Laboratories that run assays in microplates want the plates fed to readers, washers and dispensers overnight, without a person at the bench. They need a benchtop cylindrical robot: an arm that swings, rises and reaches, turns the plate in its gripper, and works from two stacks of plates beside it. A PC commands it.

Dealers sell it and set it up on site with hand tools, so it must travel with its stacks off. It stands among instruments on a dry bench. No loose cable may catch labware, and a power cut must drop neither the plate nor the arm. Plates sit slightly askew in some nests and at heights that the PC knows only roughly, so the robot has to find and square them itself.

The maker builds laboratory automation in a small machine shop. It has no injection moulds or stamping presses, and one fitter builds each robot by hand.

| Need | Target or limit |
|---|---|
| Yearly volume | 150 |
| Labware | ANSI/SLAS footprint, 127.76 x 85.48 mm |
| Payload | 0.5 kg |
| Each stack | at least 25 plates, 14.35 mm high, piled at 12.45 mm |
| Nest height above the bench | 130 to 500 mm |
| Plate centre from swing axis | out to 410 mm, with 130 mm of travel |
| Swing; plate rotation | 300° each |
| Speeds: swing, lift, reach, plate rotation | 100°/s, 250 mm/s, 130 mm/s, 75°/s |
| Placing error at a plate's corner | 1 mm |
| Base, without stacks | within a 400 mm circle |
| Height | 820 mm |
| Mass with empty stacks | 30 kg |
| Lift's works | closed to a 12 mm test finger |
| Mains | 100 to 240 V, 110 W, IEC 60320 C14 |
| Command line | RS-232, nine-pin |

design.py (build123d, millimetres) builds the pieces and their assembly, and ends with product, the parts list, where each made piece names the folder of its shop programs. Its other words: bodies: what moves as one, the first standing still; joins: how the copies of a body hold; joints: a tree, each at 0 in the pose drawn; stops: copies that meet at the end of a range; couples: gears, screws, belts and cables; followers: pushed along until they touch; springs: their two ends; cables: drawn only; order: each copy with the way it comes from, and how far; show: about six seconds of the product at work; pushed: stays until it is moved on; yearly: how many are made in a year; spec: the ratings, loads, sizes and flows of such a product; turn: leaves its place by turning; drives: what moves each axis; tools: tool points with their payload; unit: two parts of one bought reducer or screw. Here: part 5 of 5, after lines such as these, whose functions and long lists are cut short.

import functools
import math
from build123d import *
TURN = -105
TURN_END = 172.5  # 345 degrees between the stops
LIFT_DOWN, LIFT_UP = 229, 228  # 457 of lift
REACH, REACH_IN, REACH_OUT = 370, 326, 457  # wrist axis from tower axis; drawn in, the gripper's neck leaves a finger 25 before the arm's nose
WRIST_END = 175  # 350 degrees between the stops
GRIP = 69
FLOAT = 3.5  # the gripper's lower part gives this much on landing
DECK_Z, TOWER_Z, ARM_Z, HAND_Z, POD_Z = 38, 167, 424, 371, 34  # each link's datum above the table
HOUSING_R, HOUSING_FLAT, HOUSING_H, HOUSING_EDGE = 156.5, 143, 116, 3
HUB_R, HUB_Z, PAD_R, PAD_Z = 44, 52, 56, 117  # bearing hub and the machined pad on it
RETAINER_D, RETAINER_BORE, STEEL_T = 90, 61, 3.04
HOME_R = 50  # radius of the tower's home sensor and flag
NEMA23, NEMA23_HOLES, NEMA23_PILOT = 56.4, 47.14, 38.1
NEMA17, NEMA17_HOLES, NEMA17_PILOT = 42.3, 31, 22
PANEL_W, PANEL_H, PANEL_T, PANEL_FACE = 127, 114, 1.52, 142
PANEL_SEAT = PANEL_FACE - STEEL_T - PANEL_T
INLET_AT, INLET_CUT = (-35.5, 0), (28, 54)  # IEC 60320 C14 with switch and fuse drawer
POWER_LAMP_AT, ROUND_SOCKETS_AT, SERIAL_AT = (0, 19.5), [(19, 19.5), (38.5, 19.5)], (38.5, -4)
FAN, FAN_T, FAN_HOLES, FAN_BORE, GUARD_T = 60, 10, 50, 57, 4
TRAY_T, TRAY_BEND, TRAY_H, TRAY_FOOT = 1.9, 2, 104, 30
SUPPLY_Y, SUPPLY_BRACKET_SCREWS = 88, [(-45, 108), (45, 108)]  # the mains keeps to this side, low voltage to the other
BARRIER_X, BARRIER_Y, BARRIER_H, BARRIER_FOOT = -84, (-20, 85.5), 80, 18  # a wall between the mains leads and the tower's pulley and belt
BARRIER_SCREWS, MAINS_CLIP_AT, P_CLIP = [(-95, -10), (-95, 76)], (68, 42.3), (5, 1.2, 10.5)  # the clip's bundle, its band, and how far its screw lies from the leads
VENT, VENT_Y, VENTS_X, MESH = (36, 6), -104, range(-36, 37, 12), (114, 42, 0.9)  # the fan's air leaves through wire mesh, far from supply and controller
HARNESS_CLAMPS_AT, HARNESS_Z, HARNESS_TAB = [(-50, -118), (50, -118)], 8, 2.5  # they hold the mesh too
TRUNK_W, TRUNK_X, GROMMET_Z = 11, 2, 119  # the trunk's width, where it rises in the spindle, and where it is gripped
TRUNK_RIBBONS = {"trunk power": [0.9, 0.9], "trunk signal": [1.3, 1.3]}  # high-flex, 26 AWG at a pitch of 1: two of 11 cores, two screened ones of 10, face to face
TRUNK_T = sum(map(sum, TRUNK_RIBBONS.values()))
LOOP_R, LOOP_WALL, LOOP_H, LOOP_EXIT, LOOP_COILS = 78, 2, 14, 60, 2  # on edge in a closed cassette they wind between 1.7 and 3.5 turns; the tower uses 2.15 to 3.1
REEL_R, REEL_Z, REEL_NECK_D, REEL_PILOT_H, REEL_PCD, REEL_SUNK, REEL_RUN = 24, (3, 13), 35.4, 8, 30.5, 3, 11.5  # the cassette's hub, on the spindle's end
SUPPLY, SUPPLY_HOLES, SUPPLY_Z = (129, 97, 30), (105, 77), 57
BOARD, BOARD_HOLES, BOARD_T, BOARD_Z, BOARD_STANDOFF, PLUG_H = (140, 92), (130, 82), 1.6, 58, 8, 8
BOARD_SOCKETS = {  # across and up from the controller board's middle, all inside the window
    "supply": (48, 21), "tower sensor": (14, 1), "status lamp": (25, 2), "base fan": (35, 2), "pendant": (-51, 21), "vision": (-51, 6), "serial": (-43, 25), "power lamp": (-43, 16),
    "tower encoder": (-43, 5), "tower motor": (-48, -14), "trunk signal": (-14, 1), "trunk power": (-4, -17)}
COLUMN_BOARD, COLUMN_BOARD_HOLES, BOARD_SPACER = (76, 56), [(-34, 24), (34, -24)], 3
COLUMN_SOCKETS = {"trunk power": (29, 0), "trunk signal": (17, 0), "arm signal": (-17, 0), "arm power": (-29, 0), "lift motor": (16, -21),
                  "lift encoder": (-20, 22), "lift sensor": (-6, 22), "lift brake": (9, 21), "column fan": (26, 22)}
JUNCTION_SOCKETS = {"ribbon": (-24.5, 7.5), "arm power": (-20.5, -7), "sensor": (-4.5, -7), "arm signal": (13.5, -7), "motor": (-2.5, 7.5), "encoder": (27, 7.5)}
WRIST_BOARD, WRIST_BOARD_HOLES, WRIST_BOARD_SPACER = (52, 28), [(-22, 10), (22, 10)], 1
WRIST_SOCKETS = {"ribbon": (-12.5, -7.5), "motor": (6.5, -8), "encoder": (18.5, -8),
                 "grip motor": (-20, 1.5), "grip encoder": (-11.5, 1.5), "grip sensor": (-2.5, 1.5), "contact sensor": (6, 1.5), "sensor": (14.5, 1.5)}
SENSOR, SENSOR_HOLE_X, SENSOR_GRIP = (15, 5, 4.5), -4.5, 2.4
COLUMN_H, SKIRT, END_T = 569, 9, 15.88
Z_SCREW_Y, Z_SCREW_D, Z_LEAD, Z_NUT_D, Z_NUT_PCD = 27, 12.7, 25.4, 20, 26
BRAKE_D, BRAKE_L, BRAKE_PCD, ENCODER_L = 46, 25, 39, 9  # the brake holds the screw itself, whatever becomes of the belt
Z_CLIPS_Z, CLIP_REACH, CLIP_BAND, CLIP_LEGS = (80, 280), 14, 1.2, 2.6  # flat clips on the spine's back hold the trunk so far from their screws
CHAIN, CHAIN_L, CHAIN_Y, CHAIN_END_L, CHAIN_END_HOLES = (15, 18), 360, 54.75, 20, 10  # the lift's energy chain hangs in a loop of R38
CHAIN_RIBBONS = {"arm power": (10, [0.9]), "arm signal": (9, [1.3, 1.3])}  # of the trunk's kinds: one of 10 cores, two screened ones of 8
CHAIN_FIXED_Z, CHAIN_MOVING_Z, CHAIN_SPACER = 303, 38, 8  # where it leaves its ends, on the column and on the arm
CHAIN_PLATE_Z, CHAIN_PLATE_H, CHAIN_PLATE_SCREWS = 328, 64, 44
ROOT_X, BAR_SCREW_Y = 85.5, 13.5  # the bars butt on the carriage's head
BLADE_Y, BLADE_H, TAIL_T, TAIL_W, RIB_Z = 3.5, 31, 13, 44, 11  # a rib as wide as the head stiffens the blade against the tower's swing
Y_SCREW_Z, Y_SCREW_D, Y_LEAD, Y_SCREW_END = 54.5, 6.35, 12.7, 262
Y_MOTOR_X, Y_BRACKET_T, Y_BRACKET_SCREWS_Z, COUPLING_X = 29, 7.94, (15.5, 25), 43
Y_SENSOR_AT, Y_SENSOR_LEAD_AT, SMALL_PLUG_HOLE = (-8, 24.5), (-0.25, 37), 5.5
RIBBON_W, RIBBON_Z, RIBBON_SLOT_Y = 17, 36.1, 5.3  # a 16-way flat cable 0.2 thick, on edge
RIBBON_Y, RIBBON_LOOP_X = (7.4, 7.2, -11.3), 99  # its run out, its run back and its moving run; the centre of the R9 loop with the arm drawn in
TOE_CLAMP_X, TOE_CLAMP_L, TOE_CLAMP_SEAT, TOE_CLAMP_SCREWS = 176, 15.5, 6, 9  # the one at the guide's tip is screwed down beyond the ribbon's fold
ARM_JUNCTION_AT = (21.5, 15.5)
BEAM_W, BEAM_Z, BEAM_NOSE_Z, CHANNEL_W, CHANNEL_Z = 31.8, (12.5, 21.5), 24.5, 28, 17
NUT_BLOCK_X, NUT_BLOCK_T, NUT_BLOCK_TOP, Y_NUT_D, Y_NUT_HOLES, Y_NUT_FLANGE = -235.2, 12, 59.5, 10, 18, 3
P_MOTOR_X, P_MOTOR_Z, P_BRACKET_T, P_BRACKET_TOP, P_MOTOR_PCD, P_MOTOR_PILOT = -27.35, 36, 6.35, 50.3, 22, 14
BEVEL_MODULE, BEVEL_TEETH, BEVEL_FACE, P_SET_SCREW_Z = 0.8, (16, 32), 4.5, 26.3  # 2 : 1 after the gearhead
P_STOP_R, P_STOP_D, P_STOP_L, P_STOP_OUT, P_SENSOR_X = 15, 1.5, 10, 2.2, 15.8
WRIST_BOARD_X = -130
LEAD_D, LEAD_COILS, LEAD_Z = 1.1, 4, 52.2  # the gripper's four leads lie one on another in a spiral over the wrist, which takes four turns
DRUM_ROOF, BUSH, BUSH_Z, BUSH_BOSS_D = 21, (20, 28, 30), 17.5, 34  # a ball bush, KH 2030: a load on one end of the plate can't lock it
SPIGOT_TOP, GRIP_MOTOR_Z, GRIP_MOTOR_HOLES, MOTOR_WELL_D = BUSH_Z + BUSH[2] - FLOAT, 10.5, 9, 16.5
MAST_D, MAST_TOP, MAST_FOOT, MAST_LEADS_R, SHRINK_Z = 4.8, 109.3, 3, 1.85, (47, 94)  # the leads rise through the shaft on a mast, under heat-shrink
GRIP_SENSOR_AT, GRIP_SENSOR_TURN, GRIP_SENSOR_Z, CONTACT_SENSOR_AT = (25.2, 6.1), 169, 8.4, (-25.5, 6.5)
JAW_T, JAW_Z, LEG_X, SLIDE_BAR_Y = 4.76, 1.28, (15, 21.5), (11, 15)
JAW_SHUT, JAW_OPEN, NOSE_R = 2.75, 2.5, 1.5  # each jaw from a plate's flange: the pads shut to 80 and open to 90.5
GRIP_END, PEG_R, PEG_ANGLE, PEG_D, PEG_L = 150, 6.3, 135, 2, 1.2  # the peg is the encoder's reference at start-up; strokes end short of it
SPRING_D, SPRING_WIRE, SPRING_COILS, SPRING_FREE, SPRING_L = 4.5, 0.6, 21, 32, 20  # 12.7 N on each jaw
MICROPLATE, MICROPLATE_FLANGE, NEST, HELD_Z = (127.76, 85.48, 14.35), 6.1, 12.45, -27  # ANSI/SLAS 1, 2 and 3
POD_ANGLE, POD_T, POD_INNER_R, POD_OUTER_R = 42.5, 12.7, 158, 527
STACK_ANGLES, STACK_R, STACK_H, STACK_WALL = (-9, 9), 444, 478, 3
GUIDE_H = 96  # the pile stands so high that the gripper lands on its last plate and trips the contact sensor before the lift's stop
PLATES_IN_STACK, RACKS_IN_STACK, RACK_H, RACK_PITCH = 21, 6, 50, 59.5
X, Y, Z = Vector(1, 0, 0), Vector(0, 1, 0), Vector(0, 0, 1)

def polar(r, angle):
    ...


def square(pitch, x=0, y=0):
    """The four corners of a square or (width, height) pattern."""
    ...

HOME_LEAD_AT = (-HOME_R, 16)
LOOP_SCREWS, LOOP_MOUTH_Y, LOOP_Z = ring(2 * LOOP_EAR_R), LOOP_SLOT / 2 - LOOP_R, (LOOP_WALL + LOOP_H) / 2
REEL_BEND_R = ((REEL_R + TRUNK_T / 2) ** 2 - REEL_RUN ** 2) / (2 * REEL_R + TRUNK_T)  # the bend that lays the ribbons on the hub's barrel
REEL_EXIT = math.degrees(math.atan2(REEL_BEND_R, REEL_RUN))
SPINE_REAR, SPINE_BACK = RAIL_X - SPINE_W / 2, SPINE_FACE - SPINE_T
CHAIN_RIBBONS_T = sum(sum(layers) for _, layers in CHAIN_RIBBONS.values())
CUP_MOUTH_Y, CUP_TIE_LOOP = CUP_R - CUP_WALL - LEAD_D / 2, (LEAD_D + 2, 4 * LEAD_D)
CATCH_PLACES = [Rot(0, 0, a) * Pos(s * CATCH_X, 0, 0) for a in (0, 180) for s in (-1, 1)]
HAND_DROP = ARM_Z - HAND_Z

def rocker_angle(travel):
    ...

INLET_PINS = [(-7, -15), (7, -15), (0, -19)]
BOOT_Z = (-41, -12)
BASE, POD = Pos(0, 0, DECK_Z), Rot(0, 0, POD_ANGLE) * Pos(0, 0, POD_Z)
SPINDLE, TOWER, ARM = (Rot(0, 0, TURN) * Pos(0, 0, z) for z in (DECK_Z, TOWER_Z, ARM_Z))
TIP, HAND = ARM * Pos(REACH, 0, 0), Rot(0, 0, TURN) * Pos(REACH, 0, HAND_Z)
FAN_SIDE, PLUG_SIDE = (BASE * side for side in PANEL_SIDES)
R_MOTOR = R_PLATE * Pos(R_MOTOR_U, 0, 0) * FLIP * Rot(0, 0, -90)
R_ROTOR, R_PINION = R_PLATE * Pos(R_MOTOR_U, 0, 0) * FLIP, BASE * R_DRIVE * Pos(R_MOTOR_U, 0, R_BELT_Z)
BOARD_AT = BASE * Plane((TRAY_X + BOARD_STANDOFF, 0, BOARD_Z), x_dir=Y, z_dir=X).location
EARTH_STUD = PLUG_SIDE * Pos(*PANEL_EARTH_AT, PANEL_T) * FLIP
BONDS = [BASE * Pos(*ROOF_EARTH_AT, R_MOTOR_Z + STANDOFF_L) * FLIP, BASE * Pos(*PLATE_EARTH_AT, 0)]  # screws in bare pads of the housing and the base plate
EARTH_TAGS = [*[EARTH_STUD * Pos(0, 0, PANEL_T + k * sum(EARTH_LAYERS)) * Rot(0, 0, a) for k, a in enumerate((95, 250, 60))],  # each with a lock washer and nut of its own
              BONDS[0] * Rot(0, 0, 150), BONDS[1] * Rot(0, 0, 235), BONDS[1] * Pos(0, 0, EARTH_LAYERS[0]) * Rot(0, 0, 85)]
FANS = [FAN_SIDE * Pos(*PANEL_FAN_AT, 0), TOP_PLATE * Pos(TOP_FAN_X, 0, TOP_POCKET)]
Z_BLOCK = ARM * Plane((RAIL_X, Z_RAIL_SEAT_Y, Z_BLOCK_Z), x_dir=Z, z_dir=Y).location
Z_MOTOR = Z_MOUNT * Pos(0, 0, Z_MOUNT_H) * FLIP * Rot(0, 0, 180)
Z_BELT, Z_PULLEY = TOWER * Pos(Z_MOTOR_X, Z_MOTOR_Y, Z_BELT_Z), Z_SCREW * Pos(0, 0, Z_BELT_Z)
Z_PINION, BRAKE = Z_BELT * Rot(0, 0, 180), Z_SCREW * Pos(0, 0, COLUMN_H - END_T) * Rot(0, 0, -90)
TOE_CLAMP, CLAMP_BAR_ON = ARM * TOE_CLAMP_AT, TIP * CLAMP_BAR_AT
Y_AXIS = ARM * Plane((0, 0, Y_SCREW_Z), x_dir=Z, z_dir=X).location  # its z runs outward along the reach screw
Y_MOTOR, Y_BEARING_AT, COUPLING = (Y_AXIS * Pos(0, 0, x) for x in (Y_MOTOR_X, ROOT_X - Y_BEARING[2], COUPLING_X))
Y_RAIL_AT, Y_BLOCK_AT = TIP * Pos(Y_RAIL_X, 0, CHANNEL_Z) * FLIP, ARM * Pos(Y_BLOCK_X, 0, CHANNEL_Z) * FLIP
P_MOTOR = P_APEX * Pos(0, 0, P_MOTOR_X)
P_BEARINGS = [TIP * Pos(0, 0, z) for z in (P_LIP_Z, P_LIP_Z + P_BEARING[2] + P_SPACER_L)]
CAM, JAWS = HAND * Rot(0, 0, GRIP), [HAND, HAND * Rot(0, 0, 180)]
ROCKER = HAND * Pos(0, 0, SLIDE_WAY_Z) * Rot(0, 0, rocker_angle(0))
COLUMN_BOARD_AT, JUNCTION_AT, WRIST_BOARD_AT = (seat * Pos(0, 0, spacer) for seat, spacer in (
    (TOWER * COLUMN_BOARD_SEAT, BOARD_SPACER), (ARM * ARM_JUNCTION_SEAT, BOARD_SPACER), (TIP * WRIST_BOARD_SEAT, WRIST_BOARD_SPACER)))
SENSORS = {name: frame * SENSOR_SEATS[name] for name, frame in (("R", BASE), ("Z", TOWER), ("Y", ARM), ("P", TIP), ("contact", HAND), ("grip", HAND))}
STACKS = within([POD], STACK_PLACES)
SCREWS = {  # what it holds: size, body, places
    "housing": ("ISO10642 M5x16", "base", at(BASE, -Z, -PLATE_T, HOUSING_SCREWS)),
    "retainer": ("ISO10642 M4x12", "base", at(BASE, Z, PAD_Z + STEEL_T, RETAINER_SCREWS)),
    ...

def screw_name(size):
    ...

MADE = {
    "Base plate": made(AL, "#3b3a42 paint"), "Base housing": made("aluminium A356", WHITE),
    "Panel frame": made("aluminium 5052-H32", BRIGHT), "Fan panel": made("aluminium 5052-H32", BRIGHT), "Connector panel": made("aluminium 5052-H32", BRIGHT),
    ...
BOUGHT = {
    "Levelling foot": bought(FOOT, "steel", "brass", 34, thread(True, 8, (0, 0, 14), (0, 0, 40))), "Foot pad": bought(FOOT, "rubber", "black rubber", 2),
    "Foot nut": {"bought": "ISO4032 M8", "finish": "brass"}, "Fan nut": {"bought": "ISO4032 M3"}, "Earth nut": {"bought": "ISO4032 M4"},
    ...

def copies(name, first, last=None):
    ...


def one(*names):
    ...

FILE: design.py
def held(job):
    """The copies of the screws that do one job."""
    size, _, places = SCREWS[job]
    before = sum(len(p) for kind, _, p in list(SCREWS.values())[:list(SCREWS).index(job)] if kind == size)
    return copies(screw_name(size), before + 1, before + len(places))


def point(frame, x=0, y=0, z=0):
    return [round(v, 3) for v in (frame * Pos(x, y, z)).position]


def way(frame, direction):
    return [round(v, 6) for v in (frame * Pos(direction)).position - frame.position]


BODIES = {
    "base": [],
    "tower rotor": one("Tower motor shaft", "Tower pinion"),
    "tower": one("Spindle", "Tower inner spacer", "Spindle nut", "Key", "Trunk grommet", "Loop hub", "Tower pulley", "Column foot plate", "Spine", "Column top plate", "Left column cover", "Right column cover", "Lift rail",
                 "Lift motor mount", "Lift motor", "Lift brake", "Lift encoder", "Lift belt", "Fan-2", "Fan guard-2", "Lift home sensor", "Tower stop pin-2", "Tower flag pin", "Chain plate", "Chain end", "Column board")
    + copies("Fan nut", 5, 8) + copies("Spine dowel", 1, 4) + copies("Ribbon tie", 2, 3)
    + [c for name in ("Tower bearing inner", "Slot lip", "Cable clip", "Lift bearing outer", "Chain spacer", "Board spacer") for c in copies(name, 1, 2)],
    "lift screw": one("Lift screw", "Lift circlip", "Lift pulley", "Brake hub") + copies("Lift bearing inner", 1, 2) + copies("Lift key", 1, 2),
    "lift rotor": one("Lift motor shaft", "Lift pinion"),
    "carriage": one("Carriage", "Lift block", "Lift nut", "Lift nut bracket", "Reach motor bracket", "Reach motor", "Reach encoder", "Reach bearing outer", "Junction board", "Arm bottom bar",
                    "Arm top bar", "Left side plate", "Right side plate", "Reach block", "Reach home sensor", "Ribbon guide", "Toe clamp", "Clamp pad-1", "Chain end-2", "Ribbon tie-4")
    + copies("Board spacer", 3, 4) + copies("Bar dowel", 1, 2),
    "reach screw": one("Reach motor shaft", "Coupling", "Reach screw", "Reach bearing inner", "Reach spacer", "Reach clip"),
    "inner arm": one("Inner beam", "Inner cover", "Reach rail", "Screw guard", "Reach nut block", "Reach nut", "Wrist motor bracket", "Wrist motor", "Wrist encoder", "Wrist bearing spacer",
                     "Wrist stop pin", "Wrist board", "Wrist home sensor", "Clamp bar", "Clamp pad-2", "Lead cup", "Lead tie") + copies("Wrist bearing outer", 1, 2) + copies("Wrist board spacer", 1, 2),
    "wrist pinion": one("Wrist motor shaft", "Bevel pinion"),
    "wrist": one("Wrist shaft", "Bevel wheel", "Wrist shim", "Wrist circlip", "Gripper housing", "Float bush") + copies("Wrist bearing inner", 1, 2) + copies("Shoulder screw", 1, 2),
    "gripper": one("Floating body", "Grip motor", "Gripper cover", "Centring plate", "Grip sensor", "Microplate-1")
    + one("Float spigot", "Lead mast", "Cable sleeve", "Contact sensor") + copies("Jaw spring", 1, 2),
    "cam": one("Grip motor shaft", "Grip cam"),
    "rocker": one("Jaw rocker"),
    "left jaw": one("Jaw slide-1", "Rocker pin-1", "Finger-1") + copies("Finger insert", 1, 2),
    "right jaw": one("Jaw slide-2", "Rocker pin-2", "Finger-2") + copies("Finger insert", 3, 4),
}
for job, (_, body, _) in SCREWS.items():
    BODIES[body] += held(job)


def joint(name, kind, on_body, moves, frame, axis, ends=None, **more):
    return {"name": name, "type": kind, "on": on_body, "moves": moves, "at": point(frame), "axis": way(frame, axis), **({"range": ends} if ends else {}), **more}


def put(names, frame, direction, travel):
    return {"put": one(*names.split(", ")) if isinstance(names, str) else names, "from": way(frame, direction), "travel": travel}


def drive_in(*jobs):
    """One step for each job's screws, along their axes."""
    return [put(held(job), SCREWS[job][2][0], Z, float(SCREWS[job][0].split("x")[1]) + 2) for job in jobs]


def rail_screws(job, runner, frame, clear):
    """A rail's screws; its block is run aside for those that it covers."""
    (step,), middle = drive_in(job), frame.position
    covered = [name for name, place in zip(held(job), SCREWS[job][2]) if (place.position - middle).length < clear / 2]
    return [{**step, "put": [name for name in held(job) if name not in covered]}, {**step, "put": covered, "aside": {runner: way(frame, X * -clear)}}]


def group(name, first, *steps):
    return {"group": name, "steps": [{"put": one(*first.split(", "))}, *steps]}


def fit(name, frame, direction, travel):
    return put([f"@{name}"], frame, direction, travel)


def bearing(name, k):
    return f"{name} bearing outer-{k}, {name} bearing inner-{k}"


def fan_steps(k, job):
    return [put(f"Fan-{k + 1}", FANS[k], -Z, 20), put(f"Fan guard-{k + 1}", FANS[k], Z, 10), *drive_in(job), put(copies("Fan nut", 4 * k + 1, 4 * k + 4), FANS[k], -Z, 15)]


def foot_steps(first, last):
    return [step for k in range(first, last + 1) for step in (
        group(f"foot {k}", f"Levelling foot-{k}, Foot pad-{k}", put(f"Foot nut-{k}", BASE, Z, 30)), fit(f"foot {k}", BASE, -Z, 25))]


def earth_steps():
    return [put("Earth stud", EARTH_STUD, -Z, 23), *[put(f"Earth {name}-{k}", EARTH_STUD, Z, 21) for k in (1, 2, 3) for name in ("tag", "lock washer", "nut")]]


def bond_steps(k, tags, job):
    return [*[put(f"Earth tag-{n}", BONDS[k], Z, 10) for n in tags], put(f"Earth lock washer-{k + 4}", BONDS[k], Z, 10), *drive_in(job)]


def belt_step(name):
    return {"put": one(name), "in_place": "wound"}  # the belt is endless: it is laid over the pulleys with the motor slid in, then tensioned


def tie_step(name):
    return {"put": one(name), "in_place": "tied"}


def clamp_steps(name, k, frame, *path):
    """The pad is stuck on its plate, which is laid on the ribbon and drawn down."""
    return [group(name.lower(), name, put(f"Clamp pad-{k}", frame, -Z, 5)), {"put": [f"@{name.lower()}"], "path": [way(frame, move) for move in path]}, *drive_in(name.lower())]


def stack_steps(k):
    catches = [step for n in range(4 * k, 4 * k + 4) for step in (put(f"Stack catch-{n + 1}", STACKS[k] * CATCH_PLACES[n % 4], -Y, 15), *drive_in(f"catch {n + 1}"))]
    return [group(f"stack {k + 1}", f"Stack-{k + 1}", *catches), fit(f"stack {k + 1}", BASE, Z, 100)]


ORDER = [
    {"put": ["Base plate-1"]},
    group("cassette", "Loop tray", put("Loop hub", BASE, Z, 20), tie_step("Ribbon tie-1"), tie_step("Ribbon tie-2"), put("Loop lid", BASE, Z, 25)), fit("cassette", BASE, Z, 20), *drive_in("cassette"),
    put("Vent mesh", BASE, Z, 20), put(copies("Harness clamp", 1, 2), BASE, Z, 20), *drive_in("harness clamps"), *bond_steps(1, (5, 6), "plate bond"),
    put("Supply bracket", BASE, Z, 30), *drive_in("supply bracket"), put("Power supply", BASE, Y, 20), *drive_in("supply"),
    group("barrier", "Mains barrier", put("Clinch nut", BASE, X, 5), put("Mains clip", BASE, -X, 10), *drive_in("mains clip")), fit("barrier", BASE, Z, 30), *drive_in("barrier"),
    group("controller", "Electronics tray", put(copies("Board standoff", 1, 4), BASE, -X, 12), put("Controller board", BASE, X, 20), *drive_in("controller")),
    fit("controller", BASE, Z, 30), *drive_in("tray"),
    group("housing", "Base housing", put(bearing("Tower", 1), BASE, Z, 70), put("Tower bearing spacer", BASE, Z, 60), put("Tower inner spacer", BASE, Z, 60), put(bearing("Tower", 2), BASE, Z, 25),
          put("Tower stop pin-1", BASE, Z, 20), put("Bearing retainer", BASE, Z, 20), *drive_in("retainer"), put("Tower home sensor", BASE, Z, 10), *drive_in("sensor R"),
          put("Spindle", BASE, Z, 115), put("Spindle nut", BASE, -Z, 60), put("Key", SPINDLE, X, 8), put("Tower pulley", BASE, -Z, 50), *drive_in("tower pulley"),
          *bond_steps(0, [4], "housing bond"), put(copies("Motor standoff", 1, 4), BASE, -Z, 115),
          group("tower drive", "Tower motor, Tower encoder, Tower motor shaft", put("Tower pinion", BASE, -Z, 25), *drive_in("tower pinion"), put("Tower motor plate", BASE, -Z, 30), *drive_in("tower motor")),
          {"put": ["@tower drive"], "path": [[0, 0, -3], [0, 0, -115]]}, *drive_in("tower motor plate"), belt_step("Tower belt")),
    fit("housing", BASE, Z, 120), *drive_in("housing", "loop hub"), put("Trunk grommet", BASE, Z, 15), *foot_steps(1, 4),
    group("fan panel", "Fan panel", *fan_steps(0, "base fan"), put("Status lamp", FAN_SIDE, Z, 25), put("Status lamp nut", FAN_SIDE, -Z, 25)),
    fit("fan panel", FAN_SIDE, Z, 40), put("Panel frame-1", FAN_SIDE, Z, 15), *drive_in("fan panel"),

    group("connector panel", "Connector panel", *earth_steps(), put("Mains inlet", PLUG_SIDE, Z, 40), put("Inlet boot", PLUG_SIDE, -Z, 25), put("Power lamp, Pendant socket, Vision socket", PLUG_SIDE, Z, 25), put(copies("Panel nut", 1, 3), PLUG_SIDE, -Z, 25),
          put("Serial socket", PLUG_SIDE, -Z, 15), put(copies("Jack screw", 1, 2), PLUG_SIDE, Z, 10)),
    fit("connector panel", PLUG_SIDE, Z, 50), put("Panel frame-2", PLUG_SIDE, Z, 15), *drive_in("connector panel"),
    group("column", "Column foot plate", put("Tower stop pin-2, Tower flag pin", BASE, -Z, 25), group("spine", "Spine", put(copies("Spine dowel", 1, 2), BASE, -Z, 12), put(copies("Spine dowel", 3, 4), BASE, Z, 12)),
          fit("spine", BASE, Z, 20), *drive_in("spine foot"),
          put("Lift rail, Lift block", TOWER, Y, 30), *rail_screws("lift rail", "Lift block-1", Z_BLOCK, 90), put(copies("Cable clip", 1, 2), TOWER, -Y, 15), *drive_in("cable clips"),
          put(bearing("Lift", 1), BASE, Z, 15), *drive_in("lift bearing"),
          group("arm", "Carriage", put(bearing("Reach", 1), ARM, X, 10), *drive_in("reach bearing"), put("Reach home sensor", ARM, X, 10), *drive_in("sensor Y"),
                put(copies("Bar dowel", 1, 2), ARM, X, 10), put("Ribbon guide", ARM, X, 10), *drive_in("ribbon guide"), *clamp_steps("Toe clamp", 1, TOE_CLAMP, Z * 8),
                group("inner arm", "Inner beam", put("Wrist stop pin", BASE, -Z, 10), put("Reach nut block", BASE, Z, 15), *drive_in("nut block"),
                      put(bearing("Wrist", 1), BASE, Z, 25), put("Wrist bearing spacer", BASE, Z, 20), put(bearing("Wrist", 2), BASE, Z, 12), put("Bevel wheel", BASE, Z, 20), put("Wrist shim", BASE, Z, 20),
                      group("wrist drive", "Wrist motor bracket", put("Wrist motor, Wrist encoder, Wrist motor shaft", ARM, -X, 25), *drive_in("wrist motor"), put("Bevel pinion", ARM, X, 15), *drive_in("bevel pinion")),
                      fit("wrist drive", BASE, Z, 30), *drive_in("wrist bracket"), put("Reach rail, Reach block", BASE, -Z, 20), *rail_screws("reach rail", "Reach block-1", Y_BLOCK_AT, 56),
                      group("gripper", "Gripper housing", put("Wrist shaft", BASE, -Z, 85), put("Float bush", BASE, -Z, 40),
                            group("jaws", "Floating body", put("Grip motor, Grip motor shaft", BASE, Z, 20), *drive_in("grip motor"),
                                  put("Grip sensor, Contact sensor", BASE, Z, 10), *drive_in("sensor grip", "sensor contact"),
                                  group("spigot", "Float spigot", put("Lead mast", BASE, -Z, 100)), fit("spigot", BASE, Z, 30), *drive_in("spigot"), put("Cable sleeve", BASE, Z, 65),
                                  put("Jaw rocker", BASE, -Z, 12), put("Grip cam", BASE, -Z, 12), *drive_in("cam"),
                                  *[step for k in (1, 2) for step in (group(f"slide {k}", f"Jaw slide-{k}", put(f"Rocker pin-{k}", BASE, Z, 8)), fit(f"slide {k}", BASE, -Z, 12))],
                                  put(copies("Jaw spring", 1, 2), BASE, -Z, 12), put("Gripper cover", BASE, -Z, 10), *drive_in("gripper cover")),
                            fit("jaws", BASE, -Z, 100), put(copies("Shoulder screw", 1, 2), BASE, -Z, 30)),  # the mast follows the leads' plugs through the shaft
                      fit("gripper", BASE, -Z, 60), *drive_in("bevel wheel"), put("Wrist circlip", BASE, Z, 30), put("Wrist home sensor", BASE, Z, 15), *drive_in("sensor P"),
                      put("Lead cup", BASE, Z, 15), *drive_in("lead cup"), tie_step("Lead tie"),
                      put(copies("Wrist board spacer", 1, 2), BASE, Z, 10), put("Wrist board", BASE, Z, 15), *drive_in("wrist board"),
                      group("reach screw", "Reach screw, Reach nut", put("Screw guard", ARM, X, 120)), fit("reach screw", BASE, Z, 45), *drive_in("reach nut"), *clamp_steps("Clamp bar", 2, CLAMP_BAR_ON, Z * 2.5, X * 15),
                      put("Inner cover", ARM, X, 272), *drive_in("inner cover left", "inner cover right"), put("Arm bottom bar", BASE, -Z, 20), *drive_in("reach block")),
                fit("inner arm", ARM, X, 150), *drive_in("bottom bar"), put("Arm top bar", BASE, Z, 20), *drive_in("top bar"),
                put("Reach spacer", ARM, -X, 30), put("Reach clip", Y_AXIS, -Y, 10), put("Coupling", ARM, -X, 15),
                group("reach drive", "Reach motor bracket", put("Reach motor, Reach encoder, Reach motor shaft", ARM, -X, 30), *drive_in("reach motor"), put("Chain end-2", ARM, -X, 10), *drive_in("moving chain end")),
                {**fit("reach drive", BASE, Z, 80), "aside": {"Coupling-1": way(ARM, X * 11)}}, *drive_in("reach bracket", "coupling to motor", "coupling to screw"),
                put(copies("Board spacer", 3, 4), ARM, Y, 10), put("Junction board", ARM, Y, 15), *drive_in("arm junction")),
          fit("arm", TOWER, Y, 100), *drive_in("carriage"), put("Lift pulley", BASE, Z, 20),
          group("lift drive", "Lift motor mount", put("Lift motor, Lift motor shaft", BASE, Z, 30), *drive_in("lift motor"), put("Lift pinion", BASE, -Z, 30), *drive_in("lift pinion"), put("Lift belt", BASE, -Z, 15)),
          {"put": ["@lift drive"], "path": [[0, 0, 30], way(TOWER, Y * 100)]},  # the endless belt drops over the pulley before the screw goes through both
          group("lift screw", "Lift screw, Lift nut", put(copies("Lift key", 1, 2), TOWER, X, 6), put("Lift nut bracket", BASE, Z, 320), *drive_in("lift nut")),
          {"put": ["@lift screw"], "path": [[0, 0, 30], way(TOWER, Y * 70)]}, put("Lift circlip", BASE, -Z, 15), *drive_in("nut bracket", "lift mount"),
          group("chain plate", "Chain plate", put(copies("Chain spacer", 1, 2), TOWER, X, 10), put("Chain end-1", TOWER, X, 10), *drive_in("fixed chain end"),
                put(copies("Board spacer", 1, 2), TOWER, -X, 10), put("Column board", TOWER, -X, 15), *drive_in("column board")),
          fit("chain plate", TOWER, -X, 60), *drive_in("chain plate"), tie_step("Ribbon tie-3"), tie_step("Ribbon tie-4"),
          group("column top", "Column top plate", put(bearing("Lift", 2), BASE, -Z, 15), *fan_steps(1, "column fan"), put("Lift home sensor", BASE, -Z, 10), *drive_in("sensor Z"),
                put("Lift brake, Lift encoder, Brake hub", BASE, -Z, 15), *drive_in("brake")),
          fit("column top", BASE, Z, 50), *drive_in("spine top")),
    fit("column", BASE, Z, 30), *[{"put": [name], "path": [[0, 0, 30], way(TOWER, X * 110)]} for name in held("column")],
    group("left cover", "Left column cover", put("Slot lip-1", TOWER, -X, 10)), fit("left cover", TOWER, Y, 100),
    group("right cover", "Right column cover", put("Slot lip-2", TOWER, -X, 10)), fit("right cover", TOWER, -Y, 100), *drive_in("cover front", "cover rear"),
    put("Left side plate", ARM, Y, 15), put("Right side plate", ARM, -Y, 15), *drive_in("left side", "right side"),
    put("Centring plate", BASE, -Z, 30), *drive_in("centring plate"),
    *[step for k, side in enumerate(("left", "right")) for step in (
        group(f"{side} finger", f"Finger-{k + 1}", put(copies("Finger insert", 2 * k + 1, 2 * k + 2), JAWS[k], -Y, 10)), fit(f"{side} finger", JAWS[k], Y, 20), *drive_in(f"{side} finger"))],
    group("stack base", "Stack base", put(copies("Guide block", 1, 4), BASE, Z, 20), *drive_in("guide blocks"), *foot_steps(5, 6)),
    fit("stack base", POD, X, 60), *drive_in("stack base"), *stack_steps(0), *stack_steps(1),
    *[put(f"Microplate-{k + 2}", BASE, Z, 420) for k in range(PLATES_IN_STACK)],
    *[put(f"{name}-{k + 1}", BASE, Z, 420) for k in range(RACKS_IN_STACK) for name in ("Tip rack", "Tip tray")],
    put("Microplate-1", BASE, -Z, 40),
]


# ================================================================ cables
def rounded(r, *runs):
    """(body, place, heading) marks along corners, each rounded to r. A run is (body, frame, corners...)."""
    marks = [(body, (frame * Pos(*p)).position) for body, frame, *points in runs for p in points]
    ways = [(b - a).normalized() for (_, a), (_, b) in zip(marks, marks[1:])]
    through = [(*marks[0], ways[0])]
    for (body, corner), before, after in zip(marks[1:], ways, ways[1:]):
        lead = r * math.tan(math.radians(before.get_angle(after)) / 2)
        through += [(body, corner - before * lead, before), (body, corner + after * lead, after)]
    through.append((*marks[-1], ways[-1]))
    return [b for a, b in zip([None, *through], through) if not a or (b[1] - a[1]).dot(b[2]) > 0.05]


def curve(body, frame, lies, steps):
    """Marks at these steps along a curve that is given as a function."""
    place = lambda t: (frame * Pos(*lies(t))).position
    return [(body, place(t), (place(t + 1e-4) - place(t - 1e-4)).normalized()) for t in steps]


def laid(d, finish, marks):
    return {"d": d, "finish": finish, "through": [[body, [round(v, 2) for v in p], [round(v, 4) for v in w]] for body, p, w in marks]}


def cable(d, finish, *runs):
    """A round lead, bent to a little over three diameters."""
    return laid(d, finish, rounded(3.1 * d, *runs))


def core(marks, side, across, above):
    """One core of a flat bundle whose width starts out along side, so far across it and above its middle."""
    shifted, before = [], marks[0][2]
    for body, place, heading in marks:
        side, before = side - (before + heading) * (side.dot(heading) / (1 + before.dot(heading))), heading
        shifted.append((body, place + side * across + heading.cross(side) * above, heading))
    return shifted


def ribbons(finish, marks, side, width, layers, level):
    """Ribbons face to face from this level up."""
    return [laid(d, finish, core(marks, side, s * (width - d) / 2, level + (k + 0.5) * d)) for k, d in enumerate(layers) for s in (-1, 1)]


def twin(lead, frame):
    """Red and black side by side, as far apart along the frame's y as the pins of their plug."""
    apart = way(frame, Y * 1.25)
    return [{**lead, "finish": finish, "through": [[body, [round(v + s * a, 2) for v, a in zip(p, apart)], w] for body, p, w in lead["through"]]} for finish, s in ((RED_LEAD, -1), (BLACK_LEAD, 1))]


def plug(body, board, place, d, high=PLUG_H):
    """Straight out of a socket and its plug, as far as the first bend needs."""
    return body, board, (*place, BOARD_T), (*place, BOARD_T + high + 3.1 * d)


def into(body, board, place, d):
    body, board, seat, corner = plug(body, board, place, d)
    return body, board, corner, seat


def off_controller(socket, d, more=0):
    return plug("base", BOARD_AT, BOARD_SOCKETS[socket], d, PLUG_H + more)


def off_column(socket, d, more=0):
    return plug("tower", COLUMN_BOARD_AT, COLUMN_SOCKETS[socket], d, PLUG_H + more)


def off_junction(socket, d):
    return plug("carriage", JUNCTION_AT, JUNCTION_SOCKETS[socket], d)


def off_wrist(socket, d, high=6.3):
    return plug("inner arm", WRIST_BOARD_AT, WRIST_SOCKETS[socket], d, high)


def along_floor(lane, to):
    """Down from the controller and through the harness clamps."""
    y, z = HARNESS_CLAMPS_AT[0][1] + 31 - 4 * lane, HARNESS_Z + MESH[2]
    return "base", BASE, (107 + lane, -78, 38), (76, y, z), (to, y, z)


def to_panel(socket, d, lane, place, deep, x, y):
    end = (-PANEL_SEAT + deep, -place[0], HOUSING_H / 2 + place[1])
    return cable(d, GREY, off_controller(socket, d, 3 + 3 * lane), along_floor(lane, -66), ("base", BASE, (x, y, HARNESS_Z), (x, *end[1:]), end))


def to_terminal(k, finish, out, *runs):
    """To the supply's k-th screw from the middle, from so far out."""
    x, y, z = 1 - SUPPLY[0] / 2, SUPPLY_Y + 14, SUPPLY_Z + 9.5 * k
    return cable(2.5, finish, *runs, ("base", BASE, (x - out, y, z), (x, y, z)))


def off_tag(k, out):
    return "base", EARTH_TAGS[k], (16, 0, 2), (16 + out, 0, 2)


def to_tag(k, out):
    return "base", EARTH_TAGS[k], (16 + out, 0, 2), (16, 0, 2)


def from_inlet(pin, out):
    return "base", PLUG_SIDE * Pos(*INLET_AT, PANEL_T), (*INLET_PINS[pin], -33), (*INLET_PINS[pin], BOOT_Z[0] - out)


def through_clip(k, finish, start, across, up, out):
    """A mains lead, behind the barrier and through the clip on it to the supply."""
    x, (y, z) = BARRIER_X - TRAY_T - P_CLIP[1] - P_CLIP[0] / 2 + across, MAINS_CLIP_AT
    return to_terminal(k, finish, out, start, ("base", BASE, (x, y - 11, z + up), (x, y + 11, z + up)))


def trunk(name, finish, level):
    """From the controller round the cassette, up the spindle and the spine to the column's board."""
    r, start, y = TRUNK_W / 2 + 3.8, TURN + REEL_EXIT, SPINE_BACK - CLIP_BAND - TRUNK_T / 2
    sweep, barrel, (across, up) = (-90 - start) % 360 + 360 * LOOP_COILS, REEL_R + TRUNK_T / 2, BOARD_SOCKETS[name]
    wound = (TRUNK_T + 0.2) * sweep / 360
    spiral = lambda t: (*polar(barrel + wound * t + (-LOOP_MOUTH_Y - barrel - wound) * t ** 7 * (8 - 7 * t), start + sweep * t), LOOP_Z)
    in_hub = lambda a: (REEL_RUN + polar(REEL_BEND_R, -a)[0], REEL_BEND_R + polar(REEL_BEND_R, -a)[1], LOOP_Z)
    socket, seat = -COLUMN_SOCKETS[name][0], SPINE_REAR - STEEL_T - BOARD_SPACER - BOARD_T
    marks = [*rounded(r, ("base", BOARD_AT, (across, up, BOARD_T)), ("base", BASE, (115, across, BOARD_Z + up), (115, across, LOOP_Z), (115, LOOP_MOUTH_Y, LOOP_Z), (0, LOOP_MOUTH_Y, LOOP_Z))),
             *curve("base", BASE, lambda t: spiral(1 - t), [k / 24 for k in range(1, 24)]), *curve("tower", SPINDLE, in_hub, (-REEL_EXIT, 20)),
             *rounded(r, ("tower", SPINDLE, (REEL_RUN, 0, LOOP_Z), (TRUNK_X, 0, LOOP_Z)),
                      ("tower", TOWER, (TRUNK_X, 0, END_T + 2.5), (TRUNK_X, y, END_T + 2.5), (TRUNK_X, y, CHAIN_PLATE_Z), (-76, y, CHAIN_PLATE_Z), (-95, -52, CHAIN_PLATE_Z),
                       (-95, socket, CHAIN_PLATE_Z), (seat, socket, CHAIN_PLATE_Z)))]
    return ribbons(finish, marks, Y, TRUNK_W, TRUNK_RIBBONS[name], level)


def chain_loop(y, out=0):
    """The loop that hangs between the chain's ends."""
    r = (CHAIN_X[1] - CHAIN_X[0]) / 2
    low = (CHAIN_FIXED_Z + ARM_Z - TOWER_Z + CHAIN_MOVING_Z - CHAIN_L + math.pi * r) / 2
    return curve("tower", TOWER, lambda a: (sum(CHAIN_X) / 2 + polar(r + out, a)[0], y, low + polar(r + out, a)[1]), range(180, 361, 45))


def chain_band(y, out):
    return laid(3, "black plastic", [*rounded(0, ("tower", TOWER, (CHAIN_X[0] - out, y, CHAIN_FIXED_Z), (CHAIN_X[0] - out, y, CHAIN_FIXED_Z - 5))), *chain_loop(y, out),
                                     *rounded(0, ("carriage", ARM, (CHAIN_X[1] + out, y, CHAIN_MOVING_Z - 5), (CHAIN_X[1] + out, y, CHAIN_MOVING_Z)))])


def through_chain(name, finish, level, down):
    """From the column's board over the chain's plate, through the chain, and down beside the reach motor to the carriage's board."""
    (width, layers), r, socket, over, turn = CHAIN_RIBBONS[name], 8.3, -COLUMN_SOCKETS[name][0], CHAIN_PLATE_Z + 44, CHAIN_MOVING_Z + CHAIN_END_L + 15
    x, z = ARM_JUNCTION_AT[0] - JUNCTION_SOCKETS[name][0], ARM_JUNCTION_AT[1] + JUNCTION_SOCKETS[name][1]
    marks = [*rounded(r, ("tower", COLUMN_BOARD_AT, (*COLUMN_SOCKETS[name], BOARD_T)),
                      ("tower", TOWER, (-92.5, socket, CHAIN_PLATE_Z), (-92.5, CHAIN_Y, CHAIN_PLATE_Z), (-92.5, CHAIN_Y, over), (CHAIN_X[0], CHAIN_Y, over), (CHAIN_X[0], CHAIN_Y, CHAIN_FIXED_Z))),
             *chain_loop(CHAIN_Y),
             *rounded(r, ("carriage", ARM, (CHAIN_X[1], CHAIN_Y, CHAIN_MOVING_Z), (CHAIN_X[1], CHAIN_Y, turn), (CHAIN_X[1], 38, turn), (down, 38, turn), (down, 38, 35), (x, 38, 20), (x, 38, z)),
                      ("carriage", JUNCTION_AT, (*JUNCTION_SOCKETS[name], BOARD_T)))]
    return ribbons(finish, marks, Z, width, layers, level)


def flat_cable(w):
    """Its core at w from its middle; it is folded once at each board and at the guide's tip."""
    z, first, last = RIBBON_Z - w, ARM_JUNCTION_AT[0] - JUNCTION_SOCKETS["ribbon"][0] + w, WRIST_BOARD_X + WRIST_SOCKETS["ribbon"][0] - w
    (out, back, moving), face, board, low = RIBBON_Y, BLADE_Y + BOARD_SPACER + BOARD_T, BEAM_Z[1] + WRIST_BOARD_SPACER + BOARD_T, ARM_JUNCTION_AT[1] + JUNCTION_SOCKETS["ribbon"][1]
    centre, r, waist, fold = RIBBON_LOOP_X + (REACH - REACH_IN) / 2, (back - moving) / 2, BLADE_Y + 0.2, TOE_CLAMP_X + TOE_CLAMP_L - TOE_CLAMP_SEAT - 0.2
    return laid(0.2, "white plastic", [
        *rounded(0.62, ("carriage", ARM, (first, face, low), (first, face + 1, low), (first, face + 1, z), (59.5, face + 1, z), (63, waist, z), (72, waist, z), (78, RIBBON_SLOT_Y, z), (ROOT_X + 1, RIBBON_SLOT_Y, z),
                        (ROOT_X + 8, out, z), (fold, out, z), (fold, out - 1.25, z), (fold - 1, out - 1.25, z), (fold - 2.5, back, z), (centre, back, z))),
        *curve("carriage", ARM, lambda a: (centre + polar(r, a)[0], back - r + polar(r, a)[1], z), (135, 180, 225, 270)),
        *rounded(0.62, ("inner arm", TIP, (NUT_BLOCK_X + NUT_BLOCK_T, moving, z), (last, moving, z), (last, moving, board + 1), (last, WRIST_SOCKETS["ribbon"][1], board + 1),
                        (last, WRIST_SOCKETS["ribbon"][1], board)))])


def to_gripper(socket, lane, groove, aside, *points):
    """From the inner arm's board past the screw's guard, round the cup and down the mast's groove at this angle."""
    z, x, r, inner, drop = LEAD_Z + LEAD_D * lane, -100 - 1.3 * lane, 3.1 * LEAD_D, 4, 11
    sweep = 360 * LEAD_COILS + (-groove - 90) % 360
    spiral = lambda t: (*polar(inner + (CUP_MOUTH_Y - inner) * (1 - t), 90 - sweep * t), z)
    dives = lambda t: (*polar(MAST_LEADS_R + (inner - MAST_LEADS_R) * math.cos(math.pi * t / 2) ** 2, groove + 180 * (1 - t) ** 2), HAND_DROP + z - drop * t ** 2)
    start = off_wrist(socket, LEAD_D, 7.6 + 1.3 * lane)
    return laid(LEAD_D, BLACK_LEAD, [
        *rounded(r, start, ("inner arm", WRIST_BOARD_AT, (x - WRIST_BOARD_X, *start[3][1:])), ("inner arm", TIP, (x + 1, CUP_MOUTH_Y, z), (0, CUP_MOUTH_Y, z))),
        *curve("inner arm", TIP, spiral, [k / 20 for k in range(1, 21)]), *curve("gripper", HAND, dives, (0.25, 0.5, 0.75)),
        *rounded(r, ("gripper", HAND, (*polar(MAST_LEADS_R, groove), HAND_DROP + z - drop), (*polar(MAST_LEADS_R, groove), 43), (*polar(aside, groove), 39.8), *points))])


GREY, BLACK_LEAD, RED_LEAD, EARTH_LEAD = "grey rubber", "black rubber", "red rubber", "#9acd32 rubber"
CHAIN_X = (SPINE_REAR + CHAIN_SPACER + CHAIN[0] / 2, Y_MOTOR_X - CHAIN[0] / 2)
# Rails: mains 100 to 240 V, 2 A slow fuses and switch in the inlet -> supply, 24 V 4.5 A -> controller: 5 V 1 A (encoders, sensors, pendant), 3.3 V 0.2 A (logic);
# through two stop relays in series, 24 V for the four stepper drivers and 12 V 0.5 A for the gripper. Only 24 V goes up the spindle.
# Earth: inlet -> stud in the connector panel -> a screw in the housing, and a screw in the base plate -> supply.
# Stop: the pendant's button has two normally closed contacts, each holding one relay; the pendant stays in, and its socket has no shorting plug. If either opens, by the button, a pulled plug or a broken core,
# the brake drops at once, the controller ramps every axis down, and 0.4 s later the relay cuts all five drives whatever the controller does. Without power a third relay shorts the tower's coils.
# The drives' rail has a 1.5 kW suppressor of its own behind the relays, for what the motors give back when the arm is moved by hand.
# Tower motor 2 A: TMC2226 1, four-core lead. Lift motor 2 A, held to 1.35 A at a crawl: TMC2226 2, two cores and two pins for each end of a coil.
# Lift brake 24 V 0.3 A: MOSFET output fed by the stop loop, with a fast clamp; its plug is the only one of its kind.
# Reach motor 1 A: TMC2226 3; wrist motor 0.67 A: TMC2226 4; grip motor: DRV8871, limited to 0.4 A.
# Five encoders: timer inputs. Four home sensors, contact and grip sensor: pulled-up inputs. Each input has an RC filter.
# Power and signals run in separate, high-flex ribbons of 26 AWG, at most 1 A a core, the signals' screened: 22 and 20 cores to the column's board, 10 and 16 through the chain to the carriage's,
# then a 16-way flat cable, with earth and 5 V between motors and signals, to the inner arm's. Two fans 24 V 70 mA and the power lamp: on the rail. Status lamp: MOSFET output.
CABLES = [
    through_clip(-3, "brown rubber", from_inlet(0, 7.1), -1.25, 0.7, 32), through_clip(-2, "blue rubber", from_inlet(1, 9.6), 1.25, 0.7, 24), through_clip(-1, EARTH_LEAD, off_tag(5, 6), 0, -1.45, 29),
    cable(2.5, EARTH_LEAD, from_inlet(2, 6.5), ("base", BASE, (-92, 12, 31)), to_tag(0, 9)),
    cable(2.5, EARTH_LEAD, off_tag(1, 9), to_tag(3, 10)), cable(2.5, EARTH_LEAD, off_tag(2, 9), to_tag(4, 9)),
    *[to_terminal(k, finish, out, off_controller("supply", 2.5, more), ("base", BASE, (100, 78, z), *[(1 - SUPPLY[0] / 2 - out, y, z) for y in (78, SUPPLY_Y + 14)]))
      for k, finish, out, more, z in ((1, BLACK_LEAD, 14, 3, 90), (2, RED_LEAD, 10, 6, 94))],
    to_panel("power lamp", 2, 0, POWER_LAMP_AT, 18 - PANEL_T, -112, -14), to_panel("pendant", 2.5, 1, ROUND_SOCKETS_AT[0], 16 - PANEL_T, -113, -25),
    to_panel("vision", 2.5, 2, ROUND_SOCKETS_AT[1], 16 - PANEL_T, -114, -36), to_panel("serial", 2.5, 3, SERIAL_AT, 10, -118, -41),
    cable(1.5, BLACK_LEAD, off_controller("tower sensor", 1.5, 6), ("base", BASE, (109, 74, 70), (60, 73, 101), (-45, 60, 101), (*HOME_LEAD_AT, 101), (*HOME_LEAD_AT, PAD_Z + 3), (-HOME_R, 7.5, PAD_Z + 3))),
    cable(3, BLACK_LEAD, off_controller("tower motor", 3, 2), along_floor(4, 16), ("base", BASE, (2, -70, 94)), ("base", R_MOTOR, (0, -46, -50.5), (0, -NEMA23 / 2 - 3, -50.5))),
    cable(2.5, GREY, off_controller("tower encoder", 2.5, 12), along_floor(5, 8), ("base", BASE, (-4, -72, 104)), ("base", R_MOTOR, (0, -42, -60.5), (0, -16.5, -60.5))),
    *twin(cable(1.3, RED_LEAD, off_controller("base fan", 1.3), ("base", BASE, (114, 17, 77), (PANEL_SEAT - FAN_T, 17, 77))), BASE),
    cable(2, GREY, off_controller("status lamp", 2), ("base", BASE, (108, 41, 78), (PANEL_SEAT + PANEL_T - 20, 41, 78))),
    *trunk("trunk power", BLACK_LEAD, -TRUNK_T / 2), *trunk("trunk signal", GREY, TRUNK_T / 2 - sum(TRUNK_RIBBONS["trunk signal"])),
    cable(4, BLACK_LEAD, off_column("lift motor", 4), ("tower", Z_MOTOR, (0, -46, -50.5), (0, -NEMA23 / 2 - 3, -50.5))),
    cable(2, RED_LEAD, off_column("lift brake", 2, 16), ("tower", BRAKE, (0, -58, -BRAKE_L / 2), (0, -BRAKE_D / 2 - 1.5, -BRAKE_L / 2))),
    cable(2.5, GREY, off_column("lift encoder", 2.5), ("tower", BRAKE, (0, -50, -BRAKE_L - ENCODER_L / 2), (0, -16.5, -BRAKE_L - ENCODER_L / 2))),
    *twin(cable(1.3, RED_LEAD, off_column("column fan", 1.3), ("tower", TOWER, (-96, -28.5, 540), (-96, -28.5, 555.6))), TOWER * Rot(0, 0, 180)),
    cable(1.5, BLACK_LEAD, off_column("lift sensor", 1.5), ("tower", SENSORS["Z"], (-34, 0, 3.7), (-SENSOR[0] / 2, 0, 3.7))),
    *through_chain("arm power", BLACK_LEAD, CHAIN_RIBBONS_T / 2 - sum(CHAIN_RIBBONS["arm power"][1]), 44), *through_chain("arm signal", GREY, -CHAIN_RIBBONS_T / 2, 4.5),
    *[chain_band(y, out) for out, y in square((CHAIN[0] - 3, CHAIN[1] - 3), 0, CHAIN_Y)],
    cable(2.5, BLACK_LEAD, off_junction("motor", 2.5), ("carriage", ARM, (20, 32.5, 38)), ("carriage", Y_MOTOR, (0, -32.5, -28.5), (0, -NEMA17 / 2 - 3, -28.5))),
    cable(2, GREY, off_junction("encoder", 2), ("carriage", Y_MOTOR, (0, -25, -38.5), (0, -16.5, -38.5))),
    cable(1.2, BLACK_LEAD, off_junction("sensor", 1.2), ("carriage", ARM, (42, 19, 33), (42.5, 9, Y_SENSOR_LEAD_AT[1]), (42.5, *Y_SENSOR_LEAD_AT), (ROOT_X + 3, *Y_SENSOR_LEAD_AT),
                                                         (ROOT_X + 3, -3, Y_SENSOR_AT[1] + SENSOR[1] / 2))),
    *[flat_cable(w) for w in (-7.5, -2.5, 2.5, 7.5)],
    cable(2, BLACK_LEAD, off_wrist("motor", 2, 7.3), ("inner arm", TIP, (-102, -10.5, 46), (P_MOTOR_X - 60, -10.5, 46))),
    cable(2, GREY, off_wrist("encoder", 2, 7.3), ("inner arm", TIP, (P_MOTOR_X - 67.5, -11.7, P_MOTOR_Z + 1))),
    cable(1.2, BLACK_LEAD, off_wrist("sensor", 1.2, 6), ("inner arm", TIP, (-98.3, 1.5, 33.8), (-98, 9, 51.3), (-54, 9, 51.3), (-42, 12.5, 47.8), (P_SENSOR_X - 1, 10, 47.8), (P_SENSOR_X, 5, BEAM_NOSE_Z + SENSOR[2]))),
    *[to_gripper(socket, lane, groove, 4.8, (*polar(4.8, groove), GRIP_MOTOR_Z + 25.5)) for socket, lane, groove in (("grip motor", 3, 0), ("grip encoder", 2, 180))],
    to_gripper("grip sensor", 1, 90, 5.8, (0, 5.8, 12.7), (0, 19, 12.7), (20, 19, 15.5), (24, 6.3, 17), (24, 6.3, GRIP_SENSOR_Z + SENSOR[2])),
    to_gripper("contact sensor", 0, 270, 5.8, (0, -5.8, 12.7), (0, -19, 12.7), (-20.5, -14, 14), (-20.5, CONTACT_SENSOR_AT[1] - SENSOR[1] / 2, 14)),
]

TO_STACK = POD_ANGLE + STACK_ANGLES[0] - TURN
ONTO_PILE = POD_Z + GUIDE_H + NEST * PLATES_IN_STACK - HAND_Z - HELD_Z + 0.5

product = {
    "name": "Cylindrical microplate handling robot with two stacks",
    "yearly": 150,
    "pieces": {**{name: {"folder": name.lower().replace(" ", "_"), **piece} for name, piece in MADE.items()}, **BOUGHT},
    "bodies": BODIES,
    "joins": [
        *[[f"Board standoff-{k}", "Electronics tray-1", "press"] for k in range(1, 5)], ["Earth stud-1", "Connector panel-1", "press"], ["Clinch nut-1", "Mains barrier-1", "press"],  # self-clinching
        ["Mains inlet-1", "Connector panel-1", "snap"], ["Inlet boot-1", "Mains inlet-1", "press"], ["Trunk grommet-1", "Spindle-1", "press"],
        ["Tower stop pin-1", "Base housing-1", "press"], ["Tower stop pin-2", "Column foot plate-1", "press"], ["Tower flag pin-1", "Column foot plate-1", "press"],
        *[[name, "Spine-1", "press"] for name in copies("Spine dowel", 1, 4)], *[pair for k in (1, 2) for pair in ([f"Bar dowel-{k}", "Carriage-1", "press"], [f"Rocker pin-{k}", f"Jaw slide-{k}", "press"])],
        *[[name, "Inner beam-1", "glue"] for name in ("Wrist stop pin-1", *copies("Wrist bearing outer", 1, 2))],  # retaining compound
        ["Slot lip-1", "Left column cover-1", "glue"], ["Slot lip-2", "Right column cover-1", "glue"],
        ["Wrist shaft-1", "Gripper housing-1", "press"], ["Lead mast-1", "Float spigot-1", "glue"], ["Cable sleeve-1", "Lead mast-1", "press"],  # the sleeve is shrunk on
        ["Float bush-1", "Gripper housing-1", "press"],
        *[[f"Ribbon tie-{k}", name, "tie"] for k, name in enumerate(one("Loop tray", "Loop hub", "Chain end-1", "Chain end-2"), 1)], ["Lead tie-1", "Lead cup-1", "tie"],
        ["Clamp pad-1", "Toe clamp-1", "glue"], ["Clamp pad-2", "Clamp bar-1", "glue"],
        *[[f"Finger insert-{k + 1}", f"Finger-{k // 2 + 1}", "glue"] for k in range(4)],
        ["Microplate-2", "Guide block-1", "rests"], ["Microplate-2", "Guide block-2", "rests"], *[[f"Microplate-{k + 1}", f"Microplate-{k}", "rests"] for k in range(2, PLATES_IN_STACK + 1)],
        ["Tip rack-1", "Guide block-3", "rests"], ["Tip rack-1", "Guide block-4", "rests"], *[[f"Tip tray-{k}", f"Tip rack-{k}", "rests"] for k in range(1, RACKS_IN_STACK + 1)],
        *[[f"Tip rack-{k + 1}", f"Tip tray-{k}", "rests"] for k in range(1, RACKS_IN_STACK)],
        ["Stack-1", "Stack base-1", "rests"], ["Stack-2", "Stack base-1", "rests"],
    ],

    "joints": [
        joint("turn", "hinge", "base", "tower", TOWER, Z, [-TURN_END - TURN, TURN_END - TURN], after={"lift": LIFT_UP}),
        joint("lift", "slide", "tower", "carriage", Z_BLOCK, X, [-LIFT_DOWN, LIFT_UP]),
        joint("reach", "slide", "carriage", "inner arm", Y_BLOCK_AT, X, [REACH_IN - REACH, REACH_OUT - REACH]),
        joint("wrist", "hinge", "inner arm", "wrist", P_BEARINGS[0], Z, [-WRIST_END, WRIST_END]),
        joint("float", "slide", "wrist", "gripper", HAND * Pos(0, 0, BUSH_Z + BUSH[2] / 2), Z, [0, FLOAT], holds_by="load"),
        joint("grip", "hinge", "gripper", "cam", HAND, Z, [-GRIP, GRIP_END - GRIP]),
        joint("left jaw", "slide", "gripper", "left jaw", JAWS[0] * Pos(0, 0, JAW_Z), Y, [-JAW_SHUT, JAW_OPEN]),
        joint("right jaw", "slide", "gripper", "right jaw", JAWS[1] * Pos(0, 0, JAW_Z), Y, [-JAW_SHUT, JAW_OPEN]),
        joint("rocker", "hinge", "gripper", "rocker", ROCKER, Z, [rocker_angle(travel) - rocker_angle(0) for travel in (-JAW_SHUT, JAW_OPEN)]),
        joint("tower rotor", "hinge", "base", "tower rotor", R_PINION, Z),
        joint("lift screw", "hinge", "tower", "lift screw", Z_PULLEY, Z),
        joint("lift rotor", "hinge", "tower", "lift rotor", Z_PINION, Z),
        joint("reach screw", "hinge", "carriage", "reach screw", Y_BEARING_AT, Z),
        joint("wrist pinion", "hinge", "inner arm", "wrist pinion", P_MOTOR, Z),
    ],
    "stops": [
        *[{"joint": "turn", "at": s * TURN_END - TURN, "between": ["Tower stop pin-2", "Tower stop pin-1"]} for s in (-1, 1)],
        {"joint": "lift", "at": -LIFT_DOWN, "between": ["Carriage-1", "Column foot plate-1"]}, {"joint": "lift", "at": LIFT_UP, "between": ["Carriage-1", "Column top plate-1"]},
        {"joint": "reach", "at": REACH_IN - REACH, "between": ["Inner beam-1", "Carriage-1"]}, {"joint": "reach", "at": REACH_OUT - REACH, "between": ["Reach nut block-1", "Arm top bar-1"]},
        *[{"joint": "wrist", "at": s * WRIST_END, "between": ["Gripper housing-1", "Wrist stop pin-1"]} for s in (-1, 1)],
        {"joint": "float", "at": 0, "between": ["Floating body-1", "Shoulder screw-1"]}, {"joint": "float", "at": FLOAT, "between": ["Float spigot-1", "Gripper housing-1"]},
        *[{"joint": "grip", "at": end - GRIP, "between": ["Grip cam-1", "Gripper cover-1"]} for end in (0, GRIP_END)],
    ],
    "couples": [
        {"follows": "tower rotor", "drive": "turn", "between": ["Tower pinion-1", "Tower pulley-1"], "belt": "Tower belt-1"},
        {"follows": "lift screw", "drive": "lift", "ratio": -360 / Z_LEAD, "between": ["Lift screw-1", "Lift nut-1"], "unit": True},
        {"follows": "lift rotor", "drive": "lift screw", "between": ["Lift pinion-1", "Lift pulley-1"], "belt": "Lift belt-1"},
        {"follows": "reach screw", "drive": "reach", "ratio": -360 / Y_LEAD, "between": ["Reach screw-1", "Reach nut-1"], "unit": True},
        {"follows": "wrist pinion", "drive": "wrist", "ratio": -BEVEL_TEETH[1] / BEVEL_TEETH[0], "between": ["Bevel pinion-1", "Bevel wheel-1"]},
    ],
    "followers": [*[{"joint": f"{side} jaw", "between": [f"Jaw slide-{k + 1}", "Grip cam-1"], "toward": -1} for k, side in enumerate(("left", "right"))],
                  {"joint": "rocker", "between": ["Jaw rocker-1", "Rocker pin-1"], "pushed": True}],
    "springs": [{"copy": f"Jaw spring-{k + 1}", "from": [f"{side} jaw", point(JAWS[k], 0, SLIDE_BAR_Y[1], JAW_Z + JAW_T / 2)],
                 "to": ["gripper", point(JAWS[k], 0, SLIDE_BAR_Y[1] + SPRING_L, JAW_Z + JAW_T / 2)]} for k, side in enumerate(("left", "right"))],
    "drives": [  # a stepper is rated at half its holding torque, at a third above 600 rpm
        {"joint": "turn", "by": ["Tower motor-1", "Tower motor shaft-1"], "rated": 4.6, "peak": 9.2, "speed": 115},  # 0.6 N m x 8 at 96%
        {"joint": "lift", "by": ["Lift motor-1", "Lift motor shaft-1"], "rated": 74, "peak": 150, "speed": 305, "brake": True},  # 0.4 N m on a lead of 25.4 at 75%
        {"joint": "reach", "by": ["Reach motor-1", "Reach motor shaft-1"], "rated": 30, "peak": 60, "speed": 152},  # 0.087 N m on a lead of 12.7 at 70%
        {"joint": "wrist", "by": ["Wrist motor-1", "Wrist motor shaft-1"], "rated": 0.6, "peak": 1.0, "speed": 88},  # 0.03 N m x 14 x 2 at 75%
        {"joint": "grip", "by": ["Grip motor-1", "Grip motor shaft-1"], "rated": 0.12, "peak": 0.24, "speed": 380},  # the bridge limits it to 0.4 A
    ],
    "tools": [{"on": "Centring plate-1", "at": point(HAND, 0, 0, HELD_Z + MICROPLATE[2] / 2), "payload_kg": 0.5}],
    "cables": CABLES,
    "order": ORDER,
    "show": [
        {"move": {"lift": LIFT_UP - 2}, "seconds": 0.8},
        {"move": {"turn": TO_STACK, "reach": STACK_R - REACH}, "seconds": 1.3},
        {"move": {"lift": ONTO_PILE}, "seconds": 0.8},
        {"move": {"grip": GRIP_END - GRIP}, "seconds": 0.5},
        {"move": {"grip": 0}, "seconds": 0.5},
        {"move": {"lift": LIFT_UP - 2}, "seconds": 0.8},
        {"move": {"turn": 0, "reach": REACH_IN - REACH + 2, "wrist": 90}, "seconds": 1.3},
        {"move": {"lift": -200, "reach": 40}, "seconds": 1.4},
    ],
    "spec": {"grams": 20400 + 6500, "volts": 230, "watts": 110, "size": [None, None, TOWER_Z + COLUMN_H + GUARD_T]},
}
